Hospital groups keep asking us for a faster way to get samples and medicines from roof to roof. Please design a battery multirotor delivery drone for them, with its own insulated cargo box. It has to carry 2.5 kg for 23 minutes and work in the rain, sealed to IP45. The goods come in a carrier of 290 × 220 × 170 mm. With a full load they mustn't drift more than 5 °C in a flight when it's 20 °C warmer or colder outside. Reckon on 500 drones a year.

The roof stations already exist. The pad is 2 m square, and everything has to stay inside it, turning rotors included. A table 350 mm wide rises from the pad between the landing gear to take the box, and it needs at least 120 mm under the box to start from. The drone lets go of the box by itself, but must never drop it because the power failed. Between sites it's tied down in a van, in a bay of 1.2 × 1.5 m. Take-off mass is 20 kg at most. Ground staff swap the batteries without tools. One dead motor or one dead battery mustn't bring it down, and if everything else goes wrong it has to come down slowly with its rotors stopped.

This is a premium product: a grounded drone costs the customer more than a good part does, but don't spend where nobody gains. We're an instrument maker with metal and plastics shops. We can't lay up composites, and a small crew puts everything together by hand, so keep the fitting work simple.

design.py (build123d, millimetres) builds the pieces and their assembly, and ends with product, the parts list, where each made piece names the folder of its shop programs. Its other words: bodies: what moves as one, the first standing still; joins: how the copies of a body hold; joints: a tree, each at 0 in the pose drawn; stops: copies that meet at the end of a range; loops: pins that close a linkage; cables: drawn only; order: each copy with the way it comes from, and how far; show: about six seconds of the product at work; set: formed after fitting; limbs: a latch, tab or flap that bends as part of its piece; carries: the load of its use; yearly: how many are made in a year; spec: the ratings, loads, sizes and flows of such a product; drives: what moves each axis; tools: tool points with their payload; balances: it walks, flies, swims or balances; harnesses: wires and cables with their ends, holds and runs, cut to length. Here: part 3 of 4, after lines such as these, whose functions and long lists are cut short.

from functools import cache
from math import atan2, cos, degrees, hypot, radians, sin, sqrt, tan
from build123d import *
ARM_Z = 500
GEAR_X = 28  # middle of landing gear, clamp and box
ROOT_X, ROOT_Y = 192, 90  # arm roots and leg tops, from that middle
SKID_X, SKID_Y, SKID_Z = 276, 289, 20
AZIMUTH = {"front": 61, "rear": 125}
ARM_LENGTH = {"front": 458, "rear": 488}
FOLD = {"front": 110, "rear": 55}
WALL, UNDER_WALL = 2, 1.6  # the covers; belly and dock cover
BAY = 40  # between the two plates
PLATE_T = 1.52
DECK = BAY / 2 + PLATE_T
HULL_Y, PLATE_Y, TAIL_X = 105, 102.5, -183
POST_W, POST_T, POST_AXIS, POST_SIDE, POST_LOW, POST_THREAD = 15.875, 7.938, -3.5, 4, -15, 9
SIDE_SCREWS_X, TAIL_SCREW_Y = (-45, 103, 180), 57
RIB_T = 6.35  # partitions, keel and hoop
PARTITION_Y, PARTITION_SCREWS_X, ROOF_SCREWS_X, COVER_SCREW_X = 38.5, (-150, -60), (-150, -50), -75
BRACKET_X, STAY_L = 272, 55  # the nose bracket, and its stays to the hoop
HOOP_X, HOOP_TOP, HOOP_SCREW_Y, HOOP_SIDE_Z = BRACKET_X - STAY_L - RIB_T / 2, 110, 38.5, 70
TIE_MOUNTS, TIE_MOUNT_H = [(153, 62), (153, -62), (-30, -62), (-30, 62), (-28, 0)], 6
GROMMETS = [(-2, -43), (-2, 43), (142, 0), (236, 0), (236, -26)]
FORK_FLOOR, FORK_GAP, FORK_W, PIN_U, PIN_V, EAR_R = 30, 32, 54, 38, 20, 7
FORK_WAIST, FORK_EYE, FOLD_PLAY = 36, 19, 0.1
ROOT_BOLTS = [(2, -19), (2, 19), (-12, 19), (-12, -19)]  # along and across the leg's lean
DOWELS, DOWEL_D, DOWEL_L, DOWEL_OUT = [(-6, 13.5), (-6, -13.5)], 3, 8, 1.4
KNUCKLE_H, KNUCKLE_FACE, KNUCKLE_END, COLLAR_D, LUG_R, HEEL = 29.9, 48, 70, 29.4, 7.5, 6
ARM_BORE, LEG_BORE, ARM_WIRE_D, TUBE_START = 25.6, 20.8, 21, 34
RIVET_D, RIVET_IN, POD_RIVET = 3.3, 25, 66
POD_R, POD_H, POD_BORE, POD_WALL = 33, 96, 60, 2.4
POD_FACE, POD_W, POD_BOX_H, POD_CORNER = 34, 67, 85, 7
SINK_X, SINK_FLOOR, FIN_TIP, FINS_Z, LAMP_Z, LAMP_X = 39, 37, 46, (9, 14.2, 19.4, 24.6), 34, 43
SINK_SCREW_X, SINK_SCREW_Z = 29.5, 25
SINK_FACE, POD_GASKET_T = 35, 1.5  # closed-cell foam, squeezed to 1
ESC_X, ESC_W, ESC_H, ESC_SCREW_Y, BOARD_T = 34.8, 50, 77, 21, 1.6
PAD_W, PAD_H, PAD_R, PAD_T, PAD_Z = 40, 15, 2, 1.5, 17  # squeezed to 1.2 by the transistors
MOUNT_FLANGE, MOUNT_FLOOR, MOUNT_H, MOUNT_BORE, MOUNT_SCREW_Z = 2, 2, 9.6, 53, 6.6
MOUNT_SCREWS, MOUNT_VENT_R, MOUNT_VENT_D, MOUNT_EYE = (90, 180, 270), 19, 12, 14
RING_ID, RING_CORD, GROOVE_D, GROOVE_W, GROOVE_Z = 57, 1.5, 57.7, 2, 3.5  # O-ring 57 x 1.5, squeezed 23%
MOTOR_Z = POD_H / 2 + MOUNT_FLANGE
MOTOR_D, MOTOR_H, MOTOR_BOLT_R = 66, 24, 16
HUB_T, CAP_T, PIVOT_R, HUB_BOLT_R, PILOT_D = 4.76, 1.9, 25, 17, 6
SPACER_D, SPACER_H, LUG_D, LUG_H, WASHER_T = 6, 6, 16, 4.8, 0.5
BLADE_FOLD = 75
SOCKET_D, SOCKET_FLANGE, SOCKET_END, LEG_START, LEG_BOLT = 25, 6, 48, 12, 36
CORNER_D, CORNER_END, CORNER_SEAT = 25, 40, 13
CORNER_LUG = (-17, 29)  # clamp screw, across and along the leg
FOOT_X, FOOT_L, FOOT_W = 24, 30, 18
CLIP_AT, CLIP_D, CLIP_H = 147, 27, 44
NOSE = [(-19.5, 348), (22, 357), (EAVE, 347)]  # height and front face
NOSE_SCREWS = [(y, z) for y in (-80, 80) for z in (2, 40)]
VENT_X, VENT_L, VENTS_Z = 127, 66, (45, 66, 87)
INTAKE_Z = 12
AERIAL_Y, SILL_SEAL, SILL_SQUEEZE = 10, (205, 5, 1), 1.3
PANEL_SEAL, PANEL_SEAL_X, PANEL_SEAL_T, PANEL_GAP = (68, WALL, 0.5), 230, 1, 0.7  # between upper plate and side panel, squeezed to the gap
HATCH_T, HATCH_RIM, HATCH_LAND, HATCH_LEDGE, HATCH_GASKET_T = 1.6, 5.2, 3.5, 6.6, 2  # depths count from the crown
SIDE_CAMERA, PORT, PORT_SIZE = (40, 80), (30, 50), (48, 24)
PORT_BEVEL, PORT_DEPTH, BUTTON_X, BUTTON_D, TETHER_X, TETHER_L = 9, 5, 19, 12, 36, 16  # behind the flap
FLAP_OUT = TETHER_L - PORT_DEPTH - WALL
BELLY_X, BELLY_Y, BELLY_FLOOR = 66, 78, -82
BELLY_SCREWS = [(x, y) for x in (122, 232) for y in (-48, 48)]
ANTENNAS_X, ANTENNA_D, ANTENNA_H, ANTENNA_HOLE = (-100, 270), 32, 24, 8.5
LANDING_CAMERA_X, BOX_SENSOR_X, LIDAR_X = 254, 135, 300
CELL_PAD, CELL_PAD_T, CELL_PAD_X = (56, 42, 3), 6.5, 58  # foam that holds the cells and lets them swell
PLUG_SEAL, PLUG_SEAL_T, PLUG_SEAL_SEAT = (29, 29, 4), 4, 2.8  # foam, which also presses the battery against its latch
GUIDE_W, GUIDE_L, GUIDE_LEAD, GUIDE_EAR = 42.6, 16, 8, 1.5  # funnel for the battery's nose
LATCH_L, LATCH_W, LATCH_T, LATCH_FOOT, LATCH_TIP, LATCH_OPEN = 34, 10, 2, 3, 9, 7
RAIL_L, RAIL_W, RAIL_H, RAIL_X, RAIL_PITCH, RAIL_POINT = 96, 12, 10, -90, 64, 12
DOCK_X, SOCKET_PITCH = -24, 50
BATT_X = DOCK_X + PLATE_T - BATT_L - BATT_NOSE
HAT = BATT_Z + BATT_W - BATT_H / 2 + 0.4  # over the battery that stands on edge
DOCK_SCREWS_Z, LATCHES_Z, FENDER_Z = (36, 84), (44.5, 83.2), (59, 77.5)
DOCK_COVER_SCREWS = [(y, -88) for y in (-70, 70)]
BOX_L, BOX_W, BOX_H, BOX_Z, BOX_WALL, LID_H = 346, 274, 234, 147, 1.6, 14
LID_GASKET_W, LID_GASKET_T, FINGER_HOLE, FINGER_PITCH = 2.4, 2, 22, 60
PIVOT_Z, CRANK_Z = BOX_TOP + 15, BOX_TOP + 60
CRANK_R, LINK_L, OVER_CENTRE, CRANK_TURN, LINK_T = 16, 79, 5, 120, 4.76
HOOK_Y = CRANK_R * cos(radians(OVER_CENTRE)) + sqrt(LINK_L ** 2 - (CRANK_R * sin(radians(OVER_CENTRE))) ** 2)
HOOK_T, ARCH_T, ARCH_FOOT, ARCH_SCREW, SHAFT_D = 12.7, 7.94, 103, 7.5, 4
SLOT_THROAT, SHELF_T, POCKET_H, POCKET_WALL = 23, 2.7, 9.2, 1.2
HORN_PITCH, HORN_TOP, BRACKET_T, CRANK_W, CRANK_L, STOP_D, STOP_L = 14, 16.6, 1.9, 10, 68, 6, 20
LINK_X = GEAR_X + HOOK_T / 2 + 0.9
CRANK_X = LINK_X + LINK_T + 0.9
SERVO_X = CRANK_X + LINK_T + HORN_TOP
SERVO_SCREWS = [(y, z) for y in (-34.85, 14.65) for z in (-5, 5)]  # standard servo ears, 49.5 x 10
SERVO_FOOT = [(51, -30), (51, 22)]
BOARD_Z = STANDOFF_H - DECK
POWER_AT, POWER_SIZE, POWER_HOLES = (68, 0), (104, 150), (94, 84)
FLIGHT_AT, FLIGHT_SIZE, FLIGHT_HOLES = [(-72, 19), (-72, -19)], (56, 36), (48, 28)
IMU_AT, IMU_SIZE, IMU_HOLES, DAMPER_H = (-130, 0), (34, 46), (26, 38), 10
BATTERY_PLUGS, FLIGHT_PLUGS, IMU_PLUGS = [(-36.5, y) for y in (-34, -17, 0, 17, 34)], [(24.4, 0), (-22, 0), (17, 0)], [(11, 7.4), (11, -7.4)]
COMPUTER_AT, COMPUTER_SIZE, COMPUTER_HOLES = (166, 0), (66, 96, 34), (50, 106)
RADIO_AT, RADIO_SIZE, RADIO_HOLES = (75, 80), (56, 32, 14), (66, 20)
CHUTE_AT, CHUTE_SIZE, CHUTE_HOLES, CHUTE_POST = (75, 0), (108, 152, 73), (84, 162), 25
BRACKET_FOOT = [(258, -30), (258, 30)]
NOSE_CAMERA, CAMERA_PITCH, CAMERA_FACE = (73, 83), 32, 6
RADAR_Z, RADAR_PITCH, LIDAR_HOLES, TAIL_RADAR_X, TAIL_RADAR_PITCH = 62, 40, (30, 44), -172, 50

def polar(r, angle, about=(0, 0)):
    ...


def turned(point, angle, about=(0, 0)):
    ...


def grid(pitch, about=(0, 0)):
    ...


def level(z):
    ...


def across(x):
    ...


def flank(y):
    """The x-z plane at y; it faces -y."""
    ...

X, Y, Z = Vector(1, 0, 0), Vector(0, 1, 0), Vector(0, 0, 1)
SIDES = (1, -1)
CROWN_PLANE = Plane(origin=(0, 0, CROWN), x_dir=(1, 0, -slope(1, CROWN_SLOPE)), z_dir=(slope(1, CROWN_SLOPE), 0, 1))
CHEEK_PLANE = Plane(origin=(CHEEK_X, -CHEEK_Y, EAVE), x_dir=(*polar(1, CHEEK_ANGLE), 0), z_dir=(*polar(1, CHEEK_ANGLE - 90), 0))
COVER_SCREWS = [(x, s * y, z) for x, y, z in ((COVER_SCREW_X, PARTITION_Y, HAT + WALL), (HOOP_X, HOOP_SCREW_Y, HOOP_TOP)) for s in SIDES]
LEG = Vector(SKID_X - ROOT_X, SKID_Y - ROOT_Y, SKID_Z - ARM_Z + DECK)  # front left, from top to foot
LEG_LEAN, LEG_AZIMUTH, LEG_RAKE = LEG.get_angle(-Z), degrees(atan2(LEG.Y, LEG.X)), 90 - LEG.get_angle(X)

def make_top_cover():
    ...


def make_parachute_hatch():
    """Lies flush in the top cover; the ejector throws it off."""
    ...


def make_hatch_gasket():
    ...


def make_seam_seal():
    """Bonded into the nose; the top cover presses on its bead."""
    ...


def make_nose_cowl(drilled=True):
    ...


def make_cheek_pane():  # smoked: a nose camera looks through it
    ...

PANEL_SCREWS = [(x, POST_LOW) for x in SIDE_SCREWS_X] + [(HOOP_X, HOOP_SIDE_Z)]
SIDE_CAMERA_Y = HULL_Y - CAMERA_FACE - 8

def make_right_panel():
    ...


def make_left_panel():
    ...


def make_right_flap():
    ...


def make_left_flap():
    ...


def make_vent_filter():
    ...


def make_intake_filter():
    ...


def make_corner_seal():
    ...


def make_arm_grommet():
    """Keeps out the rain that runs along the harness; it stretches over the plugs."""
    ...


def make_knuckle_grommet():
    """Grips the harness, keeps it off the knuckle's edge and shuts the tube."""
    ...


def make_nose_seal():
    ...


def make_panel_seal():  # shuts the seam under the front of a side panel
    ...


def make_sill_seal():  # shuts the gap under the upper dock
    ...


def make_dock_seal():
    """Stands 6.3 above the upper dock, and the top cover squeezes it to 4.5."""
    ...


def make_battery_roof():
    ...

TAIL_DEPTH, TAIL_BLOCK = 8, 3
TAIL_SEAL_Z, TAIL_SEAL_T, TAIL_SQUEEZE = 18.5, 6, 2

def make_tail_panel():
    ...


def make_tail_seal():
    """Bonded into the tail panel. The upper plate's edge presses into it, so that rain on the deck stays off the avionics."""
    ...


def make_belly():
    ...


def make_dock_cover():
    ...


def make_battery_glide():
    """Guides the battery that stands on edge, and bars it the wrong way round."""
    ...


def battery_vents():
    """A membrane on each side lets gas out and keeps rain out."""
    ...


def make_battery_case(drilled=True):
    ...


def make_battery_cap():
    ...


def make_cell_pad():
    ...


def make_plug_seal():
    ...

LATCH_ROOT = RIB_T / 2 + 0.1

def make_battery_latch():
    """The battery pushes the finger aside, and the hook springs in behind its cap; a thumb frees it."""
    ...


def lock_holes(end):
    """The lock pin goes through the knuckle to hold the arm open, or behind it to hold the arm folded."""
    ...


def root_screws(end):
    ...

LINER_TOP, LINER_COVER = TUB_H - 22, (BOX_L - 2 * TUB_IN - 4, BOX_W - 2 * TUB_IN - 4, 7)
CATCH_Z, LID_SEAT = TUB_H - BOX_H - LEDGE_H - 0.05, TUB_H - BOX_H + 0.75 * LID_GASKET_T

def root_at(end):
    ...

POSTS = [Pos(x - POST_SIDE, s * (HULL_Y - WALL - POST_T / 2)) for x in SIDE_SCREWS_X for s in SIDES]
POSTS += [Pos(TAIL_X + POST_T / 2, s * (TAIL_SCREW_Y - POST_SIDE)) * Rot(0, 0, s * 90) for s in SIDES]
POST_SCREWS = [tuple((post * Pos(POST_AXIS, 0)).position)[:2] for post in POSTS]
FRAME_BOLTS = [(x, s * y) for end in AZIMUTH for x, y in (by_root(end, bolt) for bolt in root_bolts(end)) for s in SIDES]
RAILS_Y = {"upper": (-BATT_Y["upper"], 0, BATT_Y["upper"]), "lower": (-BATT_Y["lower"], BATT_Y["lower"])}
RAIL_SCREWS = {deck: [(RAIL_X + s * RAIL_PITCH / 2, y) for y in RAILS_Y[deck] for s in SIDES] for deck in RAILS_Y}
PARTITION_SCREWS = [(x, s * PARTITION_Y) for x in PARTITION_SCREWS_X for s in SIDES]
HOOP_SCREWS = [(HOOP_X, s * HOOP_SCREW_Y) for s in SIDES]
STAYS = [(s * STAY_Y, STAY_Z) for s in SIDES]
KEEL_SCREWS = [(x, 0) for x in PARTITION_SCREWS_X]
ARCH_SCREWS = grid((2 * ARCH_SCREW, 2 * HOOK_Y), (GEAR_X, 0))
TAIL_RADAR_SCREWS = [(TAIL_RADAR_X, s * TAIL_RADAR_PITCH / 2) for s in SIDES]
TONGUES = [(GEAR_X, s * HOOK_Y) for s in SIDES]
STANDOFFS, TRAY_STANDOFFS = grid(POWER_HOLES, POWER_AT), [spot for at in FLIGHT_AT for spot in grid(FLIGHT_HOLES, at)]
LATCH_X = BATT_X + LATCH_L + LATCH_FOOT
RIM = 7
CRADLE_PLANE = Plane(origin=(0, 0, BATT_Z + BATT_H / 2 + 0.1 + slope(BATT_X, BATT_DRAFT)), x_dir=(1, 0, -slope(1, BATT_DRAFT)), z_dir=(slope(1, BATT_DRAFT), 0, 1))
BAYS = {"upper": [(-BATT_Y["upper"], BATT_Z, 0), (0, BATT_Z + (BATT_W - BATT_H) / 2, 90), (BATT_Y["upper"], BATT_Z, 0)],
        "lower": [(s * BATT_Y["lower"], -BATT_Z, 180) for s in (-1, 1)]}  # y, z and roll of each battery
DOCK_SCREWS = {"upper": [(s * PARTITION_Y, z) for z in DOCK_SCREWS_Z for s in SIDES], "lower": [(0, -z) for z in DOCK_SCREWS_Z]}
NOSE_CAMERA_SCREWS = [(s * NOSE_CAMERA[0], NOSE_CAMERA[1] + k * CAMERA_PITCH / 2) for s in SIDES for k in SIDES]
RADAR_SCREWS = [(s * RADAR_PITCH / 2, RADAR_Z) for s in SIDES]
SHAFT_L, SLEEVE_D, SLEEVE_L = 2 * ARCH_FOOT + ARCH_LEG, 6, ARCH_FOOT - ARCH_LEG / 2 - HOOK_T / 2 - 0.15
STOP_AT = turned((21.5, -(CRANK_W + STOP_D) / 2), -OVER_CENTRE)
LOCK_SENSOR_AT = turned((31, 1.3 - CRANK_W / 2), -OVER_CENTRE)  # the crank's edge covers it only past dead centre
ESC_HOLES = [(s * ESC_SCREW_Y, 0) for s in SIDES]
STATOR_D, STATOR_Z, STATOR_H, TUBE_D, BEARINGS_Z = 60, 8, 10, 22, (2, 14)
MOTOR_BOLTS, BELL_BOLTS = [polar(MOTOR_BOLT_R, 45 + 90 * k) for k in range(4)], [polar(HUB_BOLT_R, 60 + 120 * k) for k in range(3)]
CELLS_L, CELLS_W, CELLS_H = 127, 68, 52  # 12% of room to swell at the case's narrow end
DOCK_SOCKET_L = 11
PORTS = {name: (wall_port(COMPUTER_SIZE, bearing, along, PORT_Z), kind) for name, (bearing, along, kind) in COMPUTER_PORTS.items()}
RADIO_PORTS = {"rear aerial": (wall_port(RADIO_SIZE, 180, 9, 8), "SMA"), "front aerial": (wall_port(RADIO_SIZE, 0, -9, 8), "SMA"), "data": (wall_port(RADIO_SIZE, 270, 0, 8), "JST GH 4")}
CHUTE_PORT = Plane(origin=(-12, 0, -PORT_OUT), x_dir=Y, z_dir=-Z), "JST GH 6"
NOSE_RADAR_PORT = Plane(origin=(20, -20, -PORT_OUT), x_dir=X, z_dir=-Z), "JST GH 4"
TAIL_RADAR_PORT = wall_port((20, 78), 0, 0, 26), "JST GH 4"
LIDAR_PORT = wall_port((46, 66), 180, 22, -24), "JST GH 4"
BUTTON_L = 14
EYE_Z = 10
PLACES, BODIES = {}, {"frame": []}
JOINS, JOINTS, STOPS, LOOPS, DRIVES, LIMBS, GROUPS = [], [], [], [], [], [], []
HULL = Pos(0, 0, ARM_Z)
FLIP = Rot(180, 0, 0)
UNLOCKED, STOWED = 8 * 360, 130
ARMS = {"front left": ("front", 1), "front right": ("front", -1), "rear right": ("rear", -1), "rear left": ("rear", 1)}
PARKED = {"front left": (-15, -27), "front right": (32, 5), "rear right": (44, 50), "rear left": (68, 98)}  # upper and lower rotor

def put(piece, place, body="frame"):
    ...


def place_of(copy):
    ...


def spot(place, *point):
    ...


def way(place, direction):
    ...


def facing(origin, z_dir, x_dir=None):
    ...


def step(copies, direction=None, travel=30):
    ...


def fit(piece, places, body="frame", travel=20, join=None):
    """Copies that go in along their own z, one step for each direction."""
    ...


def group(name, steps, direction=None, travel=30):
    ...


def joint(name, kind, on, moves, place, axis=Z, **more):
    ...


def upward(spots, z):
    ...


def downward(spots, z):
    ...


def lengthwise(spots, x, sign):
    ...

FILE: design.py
def root_place(arm):
    end, side = ARMS[arm]
    return HULL * Pos(root_at(end)[0], side * ROOT_Y) * Rot(0, 0, side * AZIMUTH[end])


def fork_place(arm):
    """Left and right share fork and knuckle, turned over."""
    return root_place(arm) * Rot(90 - 90 * ARMS[arm][1], 0, 0)


def pod_place(arm):
    return root_place(arm) * Pos(ARM_LENGTH[ARMS[arm][0]], 0)


def cargo_clamp():
    bracket = put("Servo bracket", HULL * facing((SERVO_X + BRACKET_T, 0, -DECK), -X, Y))
    at_crank = lambda spots: [(y, CRANK_Z + z) for y, z in spots]
    servo = HULL * facing((SERVO_X, 0, CRANK_Z), -X, Y)
    crank = HULL * facing((CRANK_X, 0, CRANK_Z), X, Y) * Rot(0, 0, -OVER_CENTRE)
    drive = [step(bracket)]
    drive += fit("Clinch nut M3", lengthwise(at_crank(SERVO_SCREWS), SERVO_X + BRACKET_T, 1) + downward(SERVO_FOOT, -DECK - BRACKET_T), travel=6, join=(bracket, "press"))
    drive += [step([put("Servo case", servo), put("Servo horn", servo * Rot(0, 0, OVER_CENTRE), "crank")], -X, 40)]
    drive += fit("Screw M3x6", lengthwise(at_crank(SERVO_SCREWS), SERVO_X - 2.5, -1))
    drive += fit("Stop post", lengthwise(at_crank([STOP_AT]), SERVO_X, -1)) + fit("Screw M3x8", lengthwise(at_crank([STOP_AT]), SERVO_X + BRACKET_T, 1))
    drive += fit("Lock sensor", lengthwise(at_crank([LOCK_SENSOR_AT]), CRANK_X + LINK_T + 0.4, 1), travel=30)
    drive += fit("Jam nut", lengthwise(at_crank([LOCK_SENSOR_AT]), SERVO_X, -1) + lengthwise(at_crank([LOCK_SENSOR_AT]), SERVO_X + BRACKET_T, 1))
    drive += [step(put("Crank", crank, "crank"), -X)] + fit("Screw M3x8", [crank * Pos(s * HORN_PITCH / 2, 0) * FLIP for s in SIDES], "crank")
    joint("clamp", "hinge", "frame", "crank", crank, range=[0, CRANK_TURN])
    STOPS.append({"joint": "clamp", "at": 0, "between": ["Crank-1", "Stop post-1"]})
    DRIVES.append({"joint": "clamp", "by": ["Servo case-1", "Servo horn-1"], "rated": 1.1, "peak": 3.2, "speed": 400})  # limited to the rated torque at the stop
    arches, shafts = [], []
    for side, s in (("left", 1), ("right", -1)):
        hook, link = f"{side} hook", f"{side} link"
        pivot = HULL * Pos(GEAR_X, s * HOOK_Y, PIVOT_Z)
        crank_pin = crank * Pos(s * CRANK_R, 0) * FLIP
        hook_pin = HULL * facing((GEAR_X + HOOK_T / 2, s * HOOK_Y, CRANK_Z), X)
        _, y, z = crank_pin.position
        drive += fit("Link washer", [crank_pin], "crank")
        drive += [step(put("Clamp link", facing((LINK_X, y, z), X, (0, s * HOOK_Y - y, ARM_Z + CRANK_Z - z)), link), -X)] + fit("Shoulder screw", [crank_pin], "crank")
        drive += [step(put("Hook", pivot * facing((-s * HOOK_T / 2, 0, 0), s * X, s * Y), hook), s * Y)]
        drive += [step(put("Link washer", hook_pin, hook), s * Y)] + fit("Shoulder screw", [hook_pin], hook)
        arches.append(put("Arch", HULL * facing((GEAR_X, s * HOOK_Y + ARCH_T / 2, 0), -Y, X)))
        shafts += [step([put("Shaft sleeve", pivot * Rot(0, 0, a) * Pos(HOOK_T / 2 + 0.15, 0)) for a in (0, 180)], s * Y), step(put("Hook shaft", pivot), X, SHAFT_L + 5)]
        shafts += fit("Set screw", [pivot * Pos(ARCH_FOOT, 0, -SHAFT_D / 2 - 6) * FLIP])
        joint(hook, "hinge", "frame", hook, pivot, s * X)
        joint(link, "hinge", "crank", link, crank_pin)
        LOOPS.append({"between": [link, hook], "at": spot(hook_pin, 0, 0, 3), "axis": list(X)})
    steps = [step(arches, -Z)] + fit("Screw M3x8", upward(ARCH_SCREWS, -BAY / 2))
    return steps + [group("clamp drive", drive, -Z, 100)] + fit("Screw M3x6", upward(SERVO_FOOT, -BAY / 2)) + shafts


def dock(deck):
    """A dock plate with its sockets and guides, screwed to the front of the partitions or the keel."""
    steps = [step(put(f"{deck.capitalize()} dock", HULL * across(DOCK_X).location))]
    sockets = [HULL * facing((DOCK_X + PLATE_T, y, z), X, Y) * Rot(0, 0, roll) for y, z, roll in BAYS[deck]]
    for socket in sockets:
        body, seal = put("Battery socket", socket), put("Plug seal", socket * Pos(0, 0, PLUG_SEAL_SEAT - PLUG_SEAL_T))
        JOINS.append([seal, body, "glue"])
        steps.append(group(f"sealed {body.lower()}", [step(body), step(seal, -X)], X))
    guides = [socket * Pos(0, 0, -PLATE_T) * FLIP for socket in sockets]
    steps += fit("Dock guide", guides) + fit("Screw M3x8", [guide * Pos(0, s * SOCKET_PITCH / 2, GUIDE_EAR) for guide in guides for s in SIDES])
    return [group(f"{deck} dock", steps, Z if deck == "upper" else -Z, 100)] + fit("Screw M3x8", lengthwise(DOCK_SCREWS[deck], DOCK_X + PLATE_T, 1), travel=12)


def latches(deck):
    """One for each battery, in the order of the bays: the rib's y, the height, and the side that the hook points to."""
    low, high = LATCHES_Z
    seats = [(0, -low, -1), (0, -high, 1)] if deck == "lower" else [(-PARTITION_Y, low, -1), (PARTITION_Y, high, -1), (PARTITION_Y, low, 1)]
    fingers = [put("Battery latch", HULL * Pos(BATT_X, y, z) * Rot(90 - 90 * s, 0, 0)) for y, z, s in seats]
    for copy in fingers:
        place = place_of(copy)
        LIMBS.append({"name": f"latch {len(LIMBS) + 1}", "of": copy, "box": [[-30, 0, -LATCH_W], [LATCH_L - 1, LATCH_TIP + 1, LATCH_W]],
                      "at": spot(place, LATCH_L - 1, LATCH_ROOT + LATCH_T / 2, 0), "axis": way(place, Z), "range": [0, LATCH_OPEN]})
    return [step(fingers, -X, 60)] + fit("Screw M3x8", lengthwise([seat[:2] for seat in seats], LATCH_X - LATCH_FOOT, -1), travel=9)


def avionics_tray():
    floor, board = -BAY / 2, BOARD_Z + PLATE_T
    tray = put("Avionics tray", HULL * Pos(0, 0, floor))
    steps = [step(tray)] + fit("Standoff", upward(TRAY_STANDOFFS, floor), join=(tray, "press")) + fit("Clinch nut M3", upward(FLIGHT_AT, floor + PLATE_T), join=(tray, "press"))
    steps += fit("Flight controller", upward(FLIGHT_AT, board)) + fit("Screw M3x6", upward(TRAY_STANDOFFS, board + BOARD_T))
    return [group("avionics", steps, Z)] + fit("Screw M3x5", downward(FLIGHT_AT, -DECK))


def lower_deck():
    floor = -BAY / 2
    deck = put("Lower plate", HULL * Pos(0, 0, -DECK))
    steps = [step(deck)] + fit("Standoff", upward(STANDOFFS, -DECK), join=(deck, "press")) + fit("Clinch nut M3", upward(BELLY_SCREWS, floor), join=(deck, "press"))
    steps += fit("Grommet", upward(GROMMETS, floor - 0.01), join=(deck, "snap")) + fit("Tie mount", upward(TIE_MOUNTS, floor), join=(deck, "glue"))
    steps += fit("Frame post", [HULL * post for post in POSTS]) + fit("Screw M3x8", downward(POST_SCREWS, -DECK))
    steps += fit("Tail radar", upward([(TAIL_RADAR_X, 0)], floor)) + fit("Screw M3x6", downward(TAIL_RADAR_SCREWS, -DECK))
    steps += fit("Damper", upward(grid(IMU_HOLES, IMU_AT), floor)) + fit("Screw M3x5", downward(grid(IMU_HOLES, IMU_AT), -DECK))
    steps += fit("Battery rail", downward([(RAIL_X, y) for y in RAILS_Y["lower"]], -DECK)) + fit("Tapping screw", upward(RAIL_SCREWS["lower"], floor))
    steps += [step(put("Keel", HULL * facing((0, -RIB_T / 2, 0), Y, X)), -Z)] + fit("Screw M3x8", upward(KEEL_SCREWS, floor)) + dock("lower")
    cradle = HULL * FLIP * CRADLE_PLANE.location
    steps += latches("lower") + fit("Cradle", [cradle]) + fit("Screw M3x8", [cradle * Pos(x, 0, PLATE_T) for x in ROOF_SCREWS_X])
    steps += cargo_clamp() + [step(put("Lidar", HULL * Pos(LIDAR_X, 0, -DECK)), -Z)] + fit("Screw M3x6", upward(grid(LIDAR_HOLES, (LIDAR_X, 0)), floor))
    steps += fit("Power board", upward([POWER_AT], BOARD_Z)) + fit("Screw M3x6", upward(STANDOFFS, BOARD_Z + BOARD_T)) + avionics_tray()
    return steps + fit("Inertial board", upward([IMU_AT], floor + DAMPER_H)) + fit("Screw M3x5", upward(grid(IMU_HOLES, IMU_AT), floor + DAMPER_H + BOARD_T))


def upper_deck():
    under = BAY / 2
    deck = put("Upper plate", HULL * Pos(0, 0, under))
    units = grid(COMPUTER_HOLES, COMPUTER_AT) + grid(RADIO_HOLES, RADIO_AT)[2:]
    steps = [step(deck)] + fit("Clinch nut M3", downward(units, under), join=(deck, "press"))
    steps += fit("Panel seal", upward([(PANEL_SEAL_X, s * (HULL_Y - WALL / 2)) for s in SIDES], DECK), join=(deck, "glue"))
    steps += fit("Battery rail", upward([(RAIL_X, y) for y in RAILS_Y["upper"]], DECK)) + fit("Tapping screw", downward(RAIL_SCREWS["upper"], under))
    steps += [step([put("Partition", HULL * flank(s * PARTITION_Y + RIB_T / 2).location) for s in SIDES], Z)] + fit("Screw M3x8", downward(PARTITION_SCREWS, under)) + dock("upper")
    steps += fit("Dock seal", lengthwise([(0, 0)], DOCK_X + PLATE_T, 1), join=("Upper dock-1", "glue"))
    steps += fit("Sill seal", lengthwise([(0, DECK + SILL_SEAL[1] / 2 - SILL_SQUEEZE)], DOCK_X + PLATE_T, 1), join=("Upper dock-1", "glue")) + latches("upper")
    steps += fit("Battery glide", [HULL * facing((BATT_X + RIM / 2, RIB_T / 2 - PARTITION_Y, sum(FENDER_Z) / 2), Y, X)], join=("Partition-2", "glue"))
    steps += [step(put("Hoop", HULL * across(HOOP_X - RIB_T / 2).location), Z)] + fit("Parachute post", upward(grid(CHUTE_HOLES, CHUTE_AT), DECK))
    steps += fit("Screw M3x8", downward(HOOP_SCREWS + grid(CHUTE_HOLES, CHUTE_AT), under))
    computer = HULL * Pos(*COMPUTER_AT, DECK)
    steps += [step([put("Computer", computer), put("Computer fan", computer * Pos(0, 0, COMPUTER_SIZE[2]))], Z, 100)]
    steps += fit("Radio", upward([RADIO_AT], DECK)) + fit("Screw M3x6", upward(units, DECK + 2))
    return [group("upper deck", steps, Z, 40)] + fit("Screw M3x8", upward(POST_SCREWS, DECK), travel=12) + fit("Eye bolt", upward(TONGUES, DECK))


def fork_seals(arm, fork):
    """Foam on both flanks of a fork, drawn at its free size, squeezed by the side panel and by nose or tail."""
    end, side = ARMS[arm]
    ahead = 1 if end == "front" else -1
    (x, y), (u, v) = turned((-4.5, ROOT_BOLTS[1][1] + 4.5), LEG_AZIMUTH, (ROOT_X, ROOT_Y)), polar(1, LEG_AZIMUTH + 90)
    outer = put("Corner seal", HULL * facing((GEAR_X + ahead * x, side * y, 0), (ahead * u, side * v, 0), Z) * Rot(0, 0, 90))
    piece, x, y = ("Nose seal", 257.5, 89) if end == "front" else ("Corner seal", TAIL_X + POST_T / 2, TAIL_SCREW_Y - POST_SIDE + POST_W / 2)
    inner = put(piece, HULL * facing((x, side * y, 0), side * Y, X))
    JOINS.extend([[outer, fork, "glue"], [inner, "Lower plate-1", "glue"]])
    return [step([outer, inner], Z, 45)]


def root_forks():
    steps = []
    for arm, (end, _) in ARMS.items():
        place = fork_place(arm)
        fork = put(f"{end.capitalize()} fork", place)
        under = lambda spots, z: [Pos(*spot(place, *at, 0)) * Pos(0, 0, z - BAY / 2) * FLIP for at in spots]
        built = [step(fork)] + fit("Lock pin nut", under(lock_holes(end), 0), join=(fork, "press")) + fit("Dowel", under(DOWELS, DOWEL_L - DOWEL_OUT), join=(fork, "press"))
        built += fit("Root screw", [place * seat.location for seat in root_screws(end)], travel=6)
        built += fit("Arm grommet", [place * across(FORK_EYE / 2 + 1).location], travel=40, join=(fork, "press"))
        steps += [group(f"{arm} fork", built, Z, 50)] + fork_seals(arm, fork)
    return steps

def landing_frame(side, s):
    skid = put("Skid", Pos(GEAR_X - SKID_X + CORNER_SEAT, s * SKID_Y, SKID_Z))
    steps = [step(skid)]
    for k in SIDES:
        top, down = Vector(GEAR_X + k * ROOT_X, s * ROOT_Y, ARM_Z - DECK), Vector(k * LEG.X, s * LEG.Y, LEG.Z)
        up = -down.normalized()
        at_top, at_foot = facing(top, up, up.cross(Z).cross(up)), facing(top + down, (-k * X).cross(up), -k * X)
        corner = put("Skid corner", at_foot)
        foot = put("Foot", Pos(top + down - k * FOOT_X * X))
        leg = put("Leg", at_top * facing((0, 0, -LEG_START), Y, -Z))
        socket = put("Leg socket", at_top)
        JOINS.extend([[corner, skid, "glue"], [foot, corner, "glue"], [leg, corner, "clamp"]])
        lug, bolt = at_foot * Pos(*turned(CORNER_LUG, -LEG_RAKE)), at_top * facing((0, 0, -LEG_BOLT), Y)
        steps += [step(corner, k * X, 40), step(foot, -Z), step(leg, up, 40)]
        steps += fit("Screw M3x16", [lug * Pos(0, 0, 4.5)]) + fit("Lock nut M3", [lug * FLIP * Pos(0, 0, 4.5) * Rot(0, 0, 30 + LEG_RAKE)])
        steps += fit("Leg clip", [facing(top - up * CLIP_AT, up, up.cross(-k * X).cross(up))], travel=CLIP_AT + 20, join=(leg, "glue"))
        steps += [step(socket, up, 50)] + fit("Bolt M3x30", [bolt * Pos(0, 0, SOCKET_D / 2)], travel=35) + fit("Lock nut M3", [bolt * FLIP * Pos(0, 0, SOCKET_D / 2)])
    return group(f"{side} landing frame", steps, -Z, 30)


def rotor_name(arm, s):
    return f"{arm} {'upper' if s > 0 else 'lower'} rotor"


def spin(arm, s):
    """1 for a rotor that turns counterclockwise, seen from above."""
    end, side = ARMS[arm]
    return s * side * (1 if end == "rear" else -1)


def motor_place(arm, s):
    return pod_place(arm) * Rot(90 - 90 * s, 0, 0) * Pos(0, 0, MOTOR_Z)


def bell_place(arm, s):
    return Pos(motor_place(arm, s).position) * Rot(0, 0, PARKED[arm][s < 0]) * Rot(90 - 90 * s, 0, 0)


def motor(arm, s):
    seat, body, rotor = motor_place(arm, s), f"{arm} arm", rotor_name(arm, s)
    base, bell = put("Motor base", seat, body), put("Motor bell", bell_place(arm, s), rotor)
    unit = [base, put("Motor stator", seat, body), *[put("Motor bearing", seat * Pos(0, 0, z), body) for z in BEARINGS_Z], bell]
    steps = [step(put("Upper mount" if s > 0 else "Lower mount", seat, body)), step(put("O-ring", seat * Pos(0, 0, -GROOVE_Z), body), -s * Z, 10), step(unit, s * Z)]
    steps += fit("Screw M4x6", [seat * Pos(*bolt, -MOUNT_FLOOR) * FLIP for bolt in MOTOR_BOLTS], body)
    joint(rotor, "hinge", body, rotor, Pos(seat.position) * Pos(0, 0, s * 10), spin(arm, s) * Z)
    DRIVES.append({"joint": rotor, "by": [base, bell], "rated": 1.1, "peak": 2, "speed": 24000})
    screws = [seat * facing((*polar(POD_R, a), -MOUNT_SCREW_Z), (*polar(1, a), 0)) for a in MOUNT_SCREWS]
    return [group(f"{rotor} motor", steps, s * Z, 30)] + fit("Screw M3x6", screws, body)


def before_folding(arm):
    """The lock pin is out, and the blades are folded together and will trail outward. The rear arms go first."""
    end, side = ARMS[arm]
    ready = {f"{arm} lock": UNLOCKED}
    for s in SIDES:
        rotor = rotor_name(arm, s)
        ready |= {f"{rotor} blade 2": -s * BLADE_FOLD, f"{rotor} blade 3": s * BLADE_FOLD, rotor: spin(arm, s) * (side * (STOWED - FOLD[end]) - PARKED[arm][s < 0]) % 360}
    behind = arm.replace("front", "rear")
    return ready if end == "rear" else before_folding(behind) | {f"{behind} fold": FOLD["rear"]} | ready


def arm_with_pod(arm):
    end, side = ARMS[arm]
    body, fork, pod = f"{arm} arm", fork_place(arm), pod_place(arm)
    out = way(pod, X)
    knuckle_copy = put(f"{end.capitalize()} knuckle", fork, body)
    tube_copy = put(f"{end.capitalize()} arm", fork * Pos(TUBE_START, 0), body)
    housing = put("Pod housing", pod, body)
    JOINS.extend([[tube_copy, knuckle_copy, "glue"], [housing, tube_copy, "glue"]])
    bonded = [step(knuckle_copy)] + fit("Hinge bush", [fork * Pos(PIN_U, PIN_V) * Rot(a, 0, 0) * Pos(0, 0, KNUCKLE_H / 2) for a in (0, 180)], body, join=(knuckle_copy, "press"))
    bonded += fit("Knuckle grommet", [fork * across(FORK_FLOOR + FOLD_PLAY).location], body, 45, (knuckle_copy, "glue"))
    bonded += [step(tube_copy, out, 50), step(housing, out, 50)]
    for at, r in ((fork * Pos(TUBE_START + RIVET_IN, 0), COLLAR_D / 2), (pod * Pos(-POD_RIVET, 0), 15.07)):
        bonded += fit("Rivet", [at * Pos(0, 0, r), at * FLIP * Pos(0, 0, r)], body)
    hinge, lock = [Pos(*spot(fork, PIN_U, v, 0)) for v in (PIN_V, -PIN_V)]
    steps = [group(body, bonded, out, 40)] + fit("Hinge screw", [hinge * Pos(0, 0, -BAY / 2)], travel=55) + fit("Lock nut M5", [hinge * FLIP * Pos(0, 0, BAY / 2)])
    steps += fit("Lock pin", [lock * Pos(0, 0, BAY / 2)], f"{arm} lock pin", 50)
    joint(f"{arm} lock", "screw", "frame", f"{arm} lock pin", lock, pitch=0.8, range=[0, UNLOCKED], comes_out=True)
    # open, the lock pin holds the arm; folded against its heel, it is held by the same pin in the fork's second hole
    joint(f"{arm} fold", "hinge", "frame", body, hinge, side * Z, range=[0, FOLD[end]], after=before_folding(arm), holds_by="hand")
    STOPS.extend({"joint": f"{arm} fold", "at": at, "between": [knuckle_copy, knuckle_copy.replace("knuckle", "fork")]} for at in (0, FOLD[end]))
    sink = put("Heat sink", pod, body)
    cover = [step(sink)] + fit("Thermal pad", [pod * facing((SINK_FLOOR, 0, s * PAD_Z), -X, Y) for s in SIDES], body, join=(sink, "glue"))
    cover += fit("Pod gasket", [pod * facing((SINK_FACE, 0, 0), -X, Y)], body, join=(sink, "glue"))
    lenses = [put("Lamp lens", pod * facing((LAMP_X - 1.5, 0, s * LAMP_Z), X, Y), body) for s in SIDES]
    JOINS.extend([lens, sink, "glue"] for lens in lenses)
    board = pod * facing((ESC_X, 0, 0), -X, -Y)
    cover += [step(lenses, way(pod, -X))] + fit("Motor controller", [board], body) + fit("Screw M3x6", [board * Pos(*hole, BOARD_T) for hole in ESC_HOLES], body)
    screws = [pod * facing((SINK_SCREW_X, s * POD_W / 2, k * SINK_SCREW_Z), s * Y) for s in SIDES for k in SIDES]
    return steps + [group(f"{arm} controller", cover, out, 50)] + fit("Screw M3x6", screws, body) + motor(arm, 1) + motor(arm, -1)


def propeller(arm, s):
    rotor, seat = rotor_name(arm, s), bell_place(arm, s) * Pos(0, 0, MOTOR_H)
    pivots = [seat * Rot(0, 0, 120 * k) * Pos(PIVOT_R, 0, HUB_T) for k in range(3)]
    posts = [seat * Pos(*bolt, HUB_T) for bolt in BELL_BOLTS]
    steps = [step(put("Hub", seat, rotor))] + fit("Hub spacer", pivots + posts, rotor) + fit("Blade washer", pivots, rotor)
    blade = "CCW blade" if spin(arm, s) > 0 else "CW blade"
    blades = {f"{rotor} blade {k}": pivot * Pos(0, 0, SPACER_H / 2) * Rot(90 - 90 * s, 0, 0) for k, pivot in enumerate(pivots, 1)}
    steps += [step([put(blade, place, body) for body, place in blades.items()], s * Z)]
    for body, place in blades.items():  # free on their pivots: spinning pulls them straight; no stop at the folded angle
        joint(body, "hinge", rotor, body, place, range=[-BLADE_FOLD, BLADE_FOLD], holds_by="load")
    steps += fit("Blade washer", [pivot * Pos(0, 0, SPACER_H - WASHER_T) for pivot in pivots], rotor) + fit("Hub cap", [seat * Pos(0, 0, HUB_T + SPACER_H)], rotor)
    steps += fit("Screw M3x12", [pivot * Pos(0, 0, SPACER_H + CAP_T) for pivot in pivots], rotor)
    return [group(f"{rotor} propeller", steps, s * Z, 30)] + fit("Screw M3x16", [post * Pos(0, 0, SPACER_H + CAP_T) for post in posts], rotor)


def antenna(x):
    seat = HULL * CROWN_PLANE.location * Pos(x, 0)
    return fit("Antenna", [seat]) + fit("Antenna nut", [seat * FLIP * Pos(0, 0, WALL)], travel=10)


def nose_module():
    front = BRACKET_X + BRACKET_T
    cowl = put("Nose cowl", HULL)
    shell = [step(cowl)] + antenna(ANTENNAS_X[1])
    centre, normal = CHEEK_PLANE.from_local_coords((52, -24.5, -WALL)), CHEEK_PLANE.z_dir
    panes = [HULL * facing((centre.X, s * centre.Y, centre.Z), (-normal.X, -s * normal.Y, 0), Z) * Rot(0, 0, 90) for s in SIDES]
    (low, chin), (high, tip), _ = NOSE
    intake = facing((chin + (tip - chin) * (INTAKE_Z - low + WALL) / (high - low + WALL) - WALL, 0, INTAKE_Z), (low - WALL - high, 0, tip - chin), Y)
    shell += fit("Cheek pane", panes, join=(cowl, "glue")) + fit("Intake filter", [HULL * intake], join=(cowl, "glue"))
    shell += [step(put("Seam seal", HULL), -X)]
    JOINS.append(["Seam seal-1", cowl, "glue"])
    bracket = put("Nose bracket", HULL * facing((front, 0, -BAY / 2), -X, -Y))
    steps = [step(bracket)] + fit("Clinch nut M3", lengthwise(NOSE_CAMERA_SCREWS, BRACKET_X, -1) + upward(BRACKET_FOOT, BRACKET_T - BAY / 2), join=(bracket, "press"))
    steps += fit("Camera", [place * Rot(0, 0, 90) for place in lengthwise([(s * NOSE_CAMERA[0], NOSE_CAMERA[1]) for s in SIDES], front, 1)])
    steps += fit("Screw M3x6", lengthwise(NOSE_CAMERA_SCREWS, front + 2, 1))
    steps += fit("Nose radar", lengthwise([(0, RADAR_Z)], front, 1)) + fit("Screw M3x6", lengthwise(RADAR_SCREWS, BRACKET_X, -1))
    steps += fit("Nose stay", lengthwise(STAYS, BRACKET_X, -1)) + fit("Screw M3x8", lengthwise(STAYS, front, 1))
    steps += [group("nose shell", shell, X, 90)] + fit("Tapping screw", lengthwise(NOSE_SCREWS, BRACKET_X, -1))
    return [group("nose", steps, Z, 150)] + fit("Screw M3x6", downward(BRACKET_FOOT, -DECK)) + fit("Screw M3x12", lengthwise(STAYS, HOOP_X - RIB_T / 2, -1))


def belly_module():
    steps = [step(put("Belly", HULL))]
    for piece, x in (("Box sensor", BOX_SENSOR_X), ("Landing camera", LANDING_CAMERA_X)):
        steps += [step(put(piece, HULL * Pos(x, 0, BELLY_FLOOR)), -Z)] + fit("Sensor nut", upward([(x, 0)], BELLY_FLOOR + UNDER_WALL))
    return [group("belly", steps, -Z, 70)] + fit("Screw M3x6", downward(BELLY_SCREWS, -DECK - WALL), travel=70)


def covers():
    steps = [step(put("Dock cover", HULL), -Z, 90)] + fit("Tapping screw", lengthwise(DOCK_COVER_SCREWS, DOCK_X, -1))
    steps += fit("Parachute", upward([CHUTE_AT], DECK + CHUTE_POST), travel=60) + fit("Screw M3x8", upward(grid(CHUTE_HOLES, CHUTE_AT), DECK + CHUTE_POST + 2))
    tail = [step(put("Tail panel", HULL)), step(put("Tail seal", HULL * Pos(TAIL_X, 0, TAIL_SEAL_Z)), X)]
    JOINS.append(["Tail seal-1", "Tail panel-1", "glue"])
    steps += [group("tail", tail, -X)] + fit("Screw M3x16", lengthwise([(s * TAIL_SCREW_Y, 0) for s in SIDES], TAIL_X - TAIL_DEPTH, -1))
    for side, s in (("Left", 1), ("Right", -1)):
        on_side = lambda at, y, sign=s: HULL * facing((at[0], s * y, at[1]), sign * Y, X)
        panel = put(f"{side} panel", HULL)
        camera = on_side(SIDE_CAMERA, SIDE_CAMERA_Y)
        button = on_side((BUTTON_X, PORT[1]), HULL_Y - PORT_DEPTH)
        built = [step(panel)] + fit("Load button" if s > 0 else "Main switch", [button]) + fit("Button nut", [button * FLIP * Pos(0, 0, WALL)])
        flap = f"{side.lower()} flap"  # pulled out to the end of its tether, it swings aside
        built += fit(f"{side} flap", [on_side(PORT, HULL_Y)], flap, 30)
        joint(flap, "turn-slide", "frame", flap, on_side((TETHER_X, PORT[1]), HULL_Y), range={"slide": [0, FLAP_OUT], "turn": [0, 180]},
              after={f"{flap}.slide": FLAP_OUT}, holds_by=[f"{side} flap-1", panel])
        built += fit("Vent filter", [on_side((VENT_X, VENTS_Z[1] + 1), HULL_Y - WALL, -s)], join=(panel, "glue"))
        built += [step(put("Camera", camera), -s * Y)] + fit("Tapping screw", [camera * Pos(k * CAMERA_PITCH / 2, 0) * FLIP for k in SIDES])
        steps += [group(f"{side.lower()} side", built) | {"path": [[0, 0, 5], [0, s * 40, 0]]}] + fit("Screw M3x8", [on_side(at, HULL_Y) for at in PANEL_SCREWS])
    steps += nose_module() + belly_module() + [step(put("Battery roof", HULL), Z)] + fit("Screw M3x8", upward([(x, s * PARTITION_Y) for x in ROOF_SCREWS_X for s in SIDES], HAT + WALL))
    steps += [group("top", [step(put("Top cover", HULL))] + antenna(ANTENNAS_X[0]), Z, 50)]
    steps += fit("Screw M3x10", [HULL * Pos(x, y, z + WALL) for x, y, z in COVER_SCREWS], travel=30)
    steps += fit("Hatch gasket", [HULL * CROWN_PLANE.offset(-HATCH_LEDGE).location], join=("Top cover-1", "glue"))
    return steps + fit("Parachute hatch", [HULL], join=("Top cover-1", "snap"))


def batteries():
    steps = []
    for number, (y, z, roll) in enumerate(BAYS["lower"] + BAYS["upper"], 1):
        body, place = f"battery {number}", HULL * Pos(BATT_X, y, z) * Rot(roll, 0, 0)
        case, cells, board, cap = [put(piece, place, body) for piece in ("Battery case", "Cell stack", "Pack board", "Battery cap")]
        JOINS.extend([[cap, case, "weld"], [cells, cap, "glue"], [board, cells, "solder"]])
        pads = fit("Cell pad", [place * Rot(a, 0, 0) * Pos(CELL_PAD_X, 0, CELLS_H / 2) for a in (0, 180)], body, join=(cells, "glue"))
        vents = fit("Vent patch", [place * vent.location for vent in battery_vents()], body, join=(case, "glue"))
        steps.append(group(body, [step(case), group(f"cells {number}", [step([cells, board]), *pads], -X, 180), step(cap, -X), *vents], -X, 180))
        joint(body, "slide", "frame", body, place, -X, range=[0, 170], comes_out=True, after={f"latch {number}": LATCH_OPEN})
        STOPS.append({"joint": body, "at": 0, "between": [case, f"Battery socket-{number}"]})
    return steps


def cargo_box():
    floor = Pos(GEAR_X, 0, BOX_Z)
    box, liner, lid = put("Box", floor, "box"), put("Box liner", floor, "box"), put("Box lid", floor * Pos(0, 0, BOX_H), "box")
    cover = put("Liner cover", floor * Pos(0, 0, LINER_TOP), "box")
    pockets = [put("Hook pocket", floor * Rot(0, 0, a) * Pos(0, HOOK_Y, BOX_H - SHELF_T), "box") for a in (0, 180)]
    gasket = put("Lid gasket", floor * Pos(0, 0, BOX_H + LID_SEAT - LID_GASKET_T), "box")
    JOINS.extend([[liner, box, "rests"], [cover, liner, "rests"], [lid, box, "snap"], *[[copy, lid, "weld"] for copy in (*pockets, gasket)]])
    # the box is guided only while the hooks are in its lid, and drops free when they open
    joint("box release", "slide", "frame", "box", floor * Pos(0, 0, BOX_H), -Z, range=[0, BOX_Z], comes_out=True, holds_by="load", after={"clamp": CRANK_TURN})
    return [group("box", [step(box), step(liner, Z, BOX_H), step(cover, Z), group("lid", [step(lid), step([*pockets, gasket], -Z)], Z)], -Z, 40)]


STEPS = lower_deck() + root_forks() + upper_deck() + [landing_frame("left", 1), landing_frame("right", -1)] + fit("Bolt M4x50", upward(FRAME_BOLTS, DECK), travel=55)
STEPS += [move for arm in ARMS for move in arm_with_pod(arm)] + covers()
STEPS += [move for arm in ARMS for s in SIDES for move in propeller(arm, s)] + batteries() + cargo_box()


# ================================================================ Wiring
# VBAT   44.4 V, five 12S packs, 58 A in hover at 18.4 kg, 130 A peak. Each has its own 30 A fuse and switch, and an ideal diode behind J1-J5 of the power board.
# +12V   5 A, from the power board, for the computer alone (J17, 3.8 A; it feeds cameras, lidar, nose radar and radio).
# +12VB  5 A, from the power board: servo (J20, 3 A fuse), tail radar and parachute (J16, J19, 1 A fuse); 3.5 A with the servo stalled.
# +5VA/B 1 A each, from the power board: one flight controller each (J14, J15), lock sensor (J21), box sensor (J22). +3V3 goes on to the inertial board.
# Rotors: each motor's three leads plug into its half of the controller in its pod (11 A a lead in hover, 27 A peak, sensorless, braked in its own windings).
#         Each pod is fed through its arm from J6-J9, behind a 30 A fuse of its own. Each rotor has a DShot pair of its own from J10-J13:
#         from controller A (J23) while that holds LEAD high, and else from B (J24). CAN carries no throttles.
# Clamp:  the servo has its own driver and encoder, on CAN; with the rotors disarmed, the load button (J26) opens and shuts it. The computer drives its own fan.
# Lamps:  two green ones in each pod; the one on each flight controller is only for the bench.
# Switch: a pack is on only while its KEY wire reaches the power board through the main switch (J25); it reports charge, current and temperature over that wire.
# Stop:   before it fires, the parachute's monitor puts its cell (3.4 to 4.2 V) across the floating STOP loop, which cuts all eight throttles. No earth fault can do so.

HARNESSES = []
CAN = [("CANH", "yellow", 0.05), ("CANL", "green", 0.05)]
MONITORS = [("PACKS", "blue", 0.01), ("VOLTS", "violet", 0.01), ("LOCKED", "white", 0.01), ("SEATED", "grey", 0.01), ("LOAD", "orange", 0.01)]
THROTTLE_COLOURS = ("brown", "pink", "orange", "yellow", "green", "blue", "violet", "grey")
LABELLED = {"keyed": "numbered sleeve"}
SOLDERED_LAST = {"fitted_in_place": True}  # an XT60 doesn't pass the arm's grommets: the pod's one goes on after threading
BOARDS_IN, FRAME_SHUT = "Inertial board-1", "Bolt M4x50-1"


def on_board(copy, number):
    return {"board": copy, "ref": f"J{number}", **LABELLED}


def on_power(number):
    return on_board("Power board-1", number)


def on_unit(copy, mouth, by, **more):
    place = place_of(copy) * mouth.location
    return {"on": copy, "by": by, "at": spot(place, 0, 0, 0), "out": way(place, Z), "row": way(place, X), **LABELLED, **more}


def on_computer(port):
    return on_unit("Computer-1", *PORTS[port])


def held(at, along, **by):
    return {"at": spot(HULL, *at), "along": list(along), **by}


def powered(rail, amps, *signals):
    return [(rail, "red", amps), *signals, ("GND", "black", amps)]


def pin_to_pin(lines, size, ends="ab", sheath="silicone"):
    return [[net, f"{ends[0]}.{pin}", f"{ends[1]}.{pin}", f"{size} {sheath} {colour}", amps] for pin, (net, colour, amps) in enumerate(lines, 1)]


def link(name, after, a, b, via, wires=(), cable=None, cover=None, **holds):
    """A harness of one run; via lists its free lengths, its holds, and points in the fuselage."""
    run = {"via": ["a", *[spot(HULL, *stop) if isinstance(stop, tuple) else stop for stop in via], "b"]} | ({"cover": cover} if cover else {})
    HARNESSES.append({"name": name, "after": after, "ends": {"a": a, "b": b}, "holds": holds, "runs": [run],
                      "wires": list(wires), "cables": [{**cable, "from": "a", "to": "b"}] if cable else []})


def battery_leads():
    for number, ((y, z, _), plug, length) in enumerate(zip(BAYS["lower"] + BAYS["upper"], (2, 4, 1, 3, 5), (150, 150, 105, 85, 105)), 1):
        x, to = POWER_AT[0] + BATTERY_PLUGS[plug - 1][0], BATTERY_PLUGS[plug - 1][1]
        via = [(-2, y, -45), (-2, y, 0), (6, (y + to) / 2, 28)] if z < 0 else [(5, y + (to - y) / 3, z - 12)]
        link(f"Battery lead {number}", FRAME_SHUT, on_unit(f"Battery socket-{number}", level(DOCK_SOCKET_L), "solder", pitch=6), on_power(plug), [length, *via, (x - 10, to, 35)],
             pin_to_pin([("GND", "black", 9.5), (f"PACK{plug}", "red", 9.5)], "AWG12", sheath="PTFE") + [[f"KEY{plug}", "a.3", "b.3", "AWG18 PTFE blue", 0.01]])


def arm_harnesses():
    for number, (arm, (end, side)) in enumerate(ARMS.items(), 1):
        controller, root, pod, front = f"Motor controller-{number}", root_place(arm), pod_place(arm), end == "front"
        power, signals, trunk = (19.5, 35, 546) if front else (32.5, 52, 620)
        bight = [(185, side * 36, -2)] if front else [(-80, side * 70, 0), (-122, side * 48, 0)]
        holds = {"hull": held((*TIE_MOUNTS[number - 1], TIE_MOUNT_H + 5.2 - BAY / 2), X if front else -X, tie=f"Tie mount-{number}"), "pod": {"at": spot(pod, -50, 0, 0), "along": way(pod, X)}}
        via = ["hull", trunk, *[spot(HULL, *point) for point in bight], *[spot(root, u, 0, 0) for u in (-20, FORK_FLOOR, 120)], "pod"]
        throttles = [line for k in (1, 2) for line in ((f"THR{2 * number - 2 + k}>THROTTLE{k}", THROTTLE_COLOURS[2 * number - 3 + k], 0.01), ("GND", "black", 0.01))]
        HARNESSES.append({
            "name": f"{arm.capitalize()} arm", "after": f"@{arm} controller", "holds": holds,
            "ends": {"a": on_power(5 + number), "b": on_board(controller, 1) | SOLDERED_LAST, "c": on_power(9 + number), "d": on_board(controller, 2)},
            "runs": [["a", power, "hull"], {"via": ["c", signals, "hull"], "cover": "twisted"}, {"via": via, "cover": "braid"}, ["pod", 62, "b"], {"via": ["pod", 80, "d"], "cover": "twisted"}],
            "wires": pin_to_pin([("GND", "black", 11.5), (f"ARM{number}>VBAT", "red", 11.5)], "AWG12") + pin_to_pin(throttles, "AWG26", "cd")})
        for k, s in enumerate(SIDES):
            leads = on_unit(f"Motor base-{2 * number - 1 + k}", Plane(origin=(-MOUNT_VENT_R, 0, 0), x_dir=-Y, z_dir=-Z), "lead", pitch=2.6)
            link(f"{rotor_name(arm, s).capitalize()} leads", f"@{arm} controller", leads, on_board(controller, 3 + k), [90, spot(pod, -10, s * 14, s * 16)],
                 pin_to_pin([(f"{phase}{k + 1}", colour, 11) for phase, colour in zip("UVW", ("red", "yellow", "black"))], "AWG16"))


def avionics_leads():
    for number, (side, s) in enumerate(zip("AB", SIDES), 1):
        flight = f"Flight controller-{number}"
        spi = [(f"{line}>{line}_{side}", colour, 0.01) for line, colour in zip(("SCK", "MISO", "MOSI", "CS"), ("yellow", "green", "blue", "violet"))]
        link(f"Controller {side} lead", BOARDS_IN, on_power(13 + number), on_board(flight, 1), [65, (-14, s * 16, 0)],
             pin_to_pin(powered(f"+5V{side}>+5V", 0.3, *CAN, *MONITORS), "AWG28"))
        throttles = [(f"THR{k}{side}>THR{k}", colour, 0.01) for k, colour in enumerate(THROTTLE_COLOURS, 1)] + [("GND", "black", 0.01)]
        link(f"Throttle lead {side}", BOARDS_IN, on_power(22 + number), on_board(flight, 3), [85, (-14, s * 28, 2), (-44, s * 22, 11)],
             pin_to_pin(throttles + ([("LEAD", "white", 0.01)] if side == "A" else []), "AWG28"))
        link(f"Inertial lead {side}", BOARDS_IN, on_board(flight, 2), on_board("Inertial board-1", number), [45, (-106, s * 13, 10)],
             pin_to_pin(powered(f"+3V3>+3V3_{side}", 0.02, *spi, ("SCL", "white", 0.01), ("SDA", "grey", 0.01)), "AWG28"))
    link("Tail radar lead", BOARDS_IN, on_power(16), on_unit("Tail radar-1", *TAIL_RADAR_PORT), [45, "tie", 134, (-60, 0, -4), (-120, 0, 6)],
         pin_to_pin(powered("+12VAUX", 0.4, *CAN), "AWG26"), cover="twisted", tie=held((*TIE_MOUNTS[4], TIE_MOUNT_H + 1.6 - BAY / 2), -X, tie="Tie mount-5"))
    link("Servo lead", BOARDS_IN, on_unit("Servo case-1", Plane(origin=(-6, 0, -26.7), x_dir=X, z_dir=-Z), "lead", pitch=1.6), on_power(20),
         [110, (125, -3, -52), (143.5, 0, -22), (138, 0, -10)], pin_to_pin(powered("+12VSERVO", 1, *CAN), "AWG24"), cover="twisted")
    link("Lock sensor lead", BOARDS_IN, on_unit("Lock sensor-1", level(27), "lead", pitch=1), on_power(21), [125, (120, 18, -52), (141, 1.6, -22), (134, 10, -10)],
         pin_to_pin(powered("+5VA", 0.01, MONITORS[2]), "AWG28"), cover="sleeve")
    link("Box sensor lead", BOARDS_IN, on_power(22), on_unit("Box sensor-1", level(8), "JST GH 3"), [110, (134, -10, -10), (141, -1.6, -22), (160, -18, -45)],
         pin_to_pin(powered("+5VB", 0.02, MONITORS[3]), "AWG28"), cover="twisted")
    link("Parachute lead", FRAME_SHUT, on_power(19), on_unit("Parachute-1", *CHUTE_PORT), [112, (78, 34, 20)],
         pin_to_pin(powered("+12VAUX", 0.1, *CAN, ("STOP+", "white", 0.01), ("STOP-", "grey", 0.01)), "AWG26"), cover="twisted")
    for piece, plug, side, s, lines in (("Main switch", 25, "right", -1, [("KEY", "white", 0.01), MONITORS[0]]), ("Load button", 26, "left", 1, [MONITORS[4], ("GND", "black", 0.01)])):
        link(f"{piece} lead", f"@{side} side", on_unit(f"{piece}-1", Plane(origin=(0, 0, -BUTTON_L), x_dir=X, z_dir=-Z), "lead", pitch=2), on_power(plug),
             [115, (BUTTON_X - 3, s * 75, 38), (14, s * 76, 16), (36, s * 84, 2), (54, s * 90, -8)], pin_to_pin(lines, "AWG26"), cover="twisted")


def computer_leads():
    coax, thin_coax = {"kind": "coax RG178", "d": 1.8, "amps": 0.15}, {"kind": "coax 1.13", "d": 1.13, "amps": 0.05}
    data = lambda rail, amps, pair: pin_to_pin(powered(rail, amps, (f"{pair}+", "white", 0.01), (f"{pair}-", "blue", 0.01)), "AWG26")
    aerial = lambda number, ahead: on_unit(f"Antenna-{number}", Plane(origin=(0, 0, -9), x_dir=Y, z_dir=-Z), "U.FL", exit=[ahead, 0, 0])
    link("Computer supply", FRAME_SHUT, on_power(17), on_computer("power"), [34], pin_to_pin([("GND", "black", 3.8), ("+12V", "red", 3.8)], "AWG20"))
    link("Computer bus", FRAME_SHUT, on_power(18), on_computer("bus"), [55, (110, -12, 24)], pin_to_pin([*CAN, ("GND", "black", 0.05)], "AWG26"), cover="twisted")
    link("Radio lead", FRAME_SHUT, on_computer("radio"), on_unit("Radio-1", *RADIO_PORTS["data"]), [70, (90, 34, 31)], data("VBUS", 0.6, "D"), cover="twisted")
    link("Nose radar lead", "@nose", on_computer("radar"), on_unit("Nose radar-1", *NOSE_RADAR_PORT), [70, (238, 20, 42)], data("RADAR_12V", 0.35, "RADAR"), cover="twisted")
    link("Lidar lead", FRAME_SHUT, on_computer("lidar"), on_unit("Lidar-1", *LIDAR_PORT), [130, (228, -24, 28), (*GROMMETS[4], -20), (246, -24, -42)],
         data("LIDAR_12V", 0.7, "T1"), cover="twisted")
    link("Landing camera lead", FRAME_SHUT, on_computer("landing camera"), on_unit("Landing camera-1", level(8), "SMA"), [148, (254, 0, 22), (*GROMMETS[3], -20)], cable=coax)
    for number, (side, s) in enumerate((("left", 1), ("right", -1)), 1):
        flank_lead = on_unit(f"Camera-{number}", Plane(origin=(11, 0, -6), x_dir=Y, z_dir=X), "lead")
        nose_lead = on_unit(f"Camera-{number + 2}", Plane(origin=(0, 0, -10), x_dir=X, z_dir=-Z), "lead")
        link(f"{side.capitalize()} camera lead", f"@{side} side", flank_lead, on_computer(f"{side} camera"), [140, (110, s * 88, 66), (150, s * 84, 40)], cable=coax)
        link(f"{side.capitalize()} nose camera lead", "@nose", nose_lead, on_computer(f"{side} eye"), [88, (240, s * 56, 58)], cable=coax)
    link("Front aerial lead", "@nose", aerial(1, -1), on_unit("Radio-1", *RADIO_PORTS["front aerial"]), [65, "tape", 140, (165, 70, 56)], cable=thin_coax,
         tape=held((HOOP_X, 20, HOOP_TOP - RIM - 0.7), -X, by="tape", on="Hoop-1"))
    link("Rear aerial lead", FRAME_SHUT, aerial(2, 1), on_unit("Radio-1", *RADIO_PORTS["rear aerial"]),
         [90, (-66, -18, 115), "roof", 92, (-12, AERIAL_Y, HAT + 2.7), (-2, 34, 98), "dock", 102, (0, 66, 40)], cable=thin_coax,
         roof=held((DOCK_X - 8, AERIAL_Y, HAT + WALL + 0.7), X, by="tape", on="Battery roof-1", after="Battery roof-1"),
         dock=held((DOCK_X + PLATE_T + 0.7, 54, 70), -Z, by="tape", on="Upper dock-1"))


battery_leads()
arm_harnesses()
avionics_leads()
computer_leads()
CHUTE_TOP = DECK + CHUTE_POST + CHUTE_SIZE[2]
BRIDLE = [{"d": 4, "finish": "white plastic", "through": [  # 12 kN Dyneema, spliced into the eye bolt on each arch: the splice is not drawn
    ["frame", spot(HULL, GEAR_X + 14, s * CHUTE_SIZE[1] / 2, CHUTE_TOP - 14), [0, s * 0.5, -1]],
    ["frame", spot(HULL, GEAR_X + 14, s * 78.5, 66), [0, 0, -1]],
    ["frame", spot(HULL, GEAR_X + 12, s * 87, 42), [-1, s * 0.5, -1]],
    ["frame", spot(HULL, GEAR_X, s * HOOK_Y, DECK + EYE_Z + 2.5), [0, s, 0]]]} for s in SIDES]

# ================================================================ Product

YELLOW, GREY, SLATE, BLACK = "#f7c600 plastic", "#3c4045 plastic", "#3c4045 paint", "black anodised"
AL_6061, AL_7075, AL_5052 = "aluminium 6061-T6", "aluminium 7075-T6", "aluminium 5052-H32"
MOTOR = "brushless outrunner motor 6010, 130 KV, 50 V 900 W, shaft 6"
SERVO = "sealed CAN bus servo, standard case, metal gears 250:1, magnetic encoder, 12 V, 3.2 N m"
CELLS = "lithium-ion battery stack 12S, 44.4 V 4.5 Ah, with protection board, 30 A fuse, switch, pre-charge and thermistor"
COMPUTER = "embedded computer, 30 TOPS, with heat sink and fan, 12 V 25 W"
PITCH, FINE_PITCH = {3: 0.5, 4: 0.7, 5: 0.8, 8: 1.25, 12: 0.75, 20: 1}, 0.5


def made(folder, material, finish):
    return {"folder": folder, "material": material, "finish": finish}


def unit(name, material, finish, grams, threads=()):
    return {"bought": name, "material": material, "finish": finish, "grams": grams, "threads": list(threads)}


def screw(name):
    """Machine screws come with a locking patch to DIN 267-28, which is not drawn."""
    return {"bought": name, "material": "stainless steel", "finish": "blackened steel"}


def clinch(name):
    """The hardened stainless kind, which sets in 7075."""
    return {"bought": name, "material": "stainless steel", "finish": "stainless steel"}


def tapped(d, spots, start, end, pitch=None):
    return [{"male": False, "d": d, "pitch": pitch or PITCH[d], "from": [x, y, start], "to": [x, y, end]} for x, y in spots]


def stud(d, start, end, pitch=None):
    return [{"male": True, "d": d, "pitch": pitch or PITCH[d], "from": [0, 0, start], "to": [0, 0, end]}]


def pillar(length):
    return unit(f"round standoff 6 x {length}, M3 female-female", "aluminium", "aluminium", 0.07 * length, tapped(3, [(0, 0)], 0, 8) + tapped(3, [(0, 0)], length, length - 8))


def copies(name, piece):
    return [place * piece for place in PLACES[name]]


def rotors_at(angle):
    return {rotor_name(arm, s): angle for arm in ARMS for s in SIDES}


if __name__ == "__main__":
    assembly = Compound(children=[
        *copies("Top cover", make_top_cover()),  # Top cover
        *copies("Parachute hatch", make_parachute_hatch()),  # Parachute hatch
        *copies("Hatch gasket", make_hatch_gasket()),  # Hatch gasket
        *copies("Seam seal", make_seam_seal()),  # Seam seal
        *copies("Nose cowl", make_nose_cowl()),  # Nose cowl
        *copies("Cheek pane", make_cheek_pane()),  # Cheek pane
        *copies("Left panel", make_left_panel()),  # Left panel
        *copies("Right panel", make_right_panel()),  # Right panel
        *copies("Left flap", make_left_flap()),  # Left flap
        *copies("Right flap", make_right_flap()),  # Right flap
        *copies("Vent filter", make_vent_filter()),  # Vent filter
        *copies("Intake filter", make_intake_filter()),  # Intake filter
        *copies("Corner seal", make_corner_seal()),  # Corner seal
        *copies("Nose seal", make_nose_seal()),  # Nose seal
        *copies("Panel seal", make_panel_seal()),  # Panel seal
        *copies("Dock seal", make_dock_seal()),  # Dock seal
        *copies("Sill seal", make_sill_seal()),  # Sill seal
        *copies("Tail seal", make_tail_seal()),  # Tail seal
        *copies("Plug seal", make_plug_seal()),  # Plug seal
        *copies("Arm grommet", make_arm_grommet()),  # Arm grommet
        *copies("Knuckle grommet", make_knuckle_grommet()),  # Knuckle grommet
        *copies("Battery roof", make_battery_roof()),  # Battery roof
        *copies("Tail panel", make_tail_panel()),  # Tail panel
        *copies("Belly", make_belly()),  # Belly
        *copies("Dock cover", make_dock_cover()),  # Dock cover
        *copies("Battery case", make_battery_case()),  # Battery case
        *copies("Battery cap", make_battery_cap()),  # Battery cap
        *copies("Battery glide", make_battery_glide()),  # Battery glide
        *copies("Cell pad", make_cell_pad()),  # Cell pad
        *copies("Battery latch", make_battery_latch()),  # Battery latch
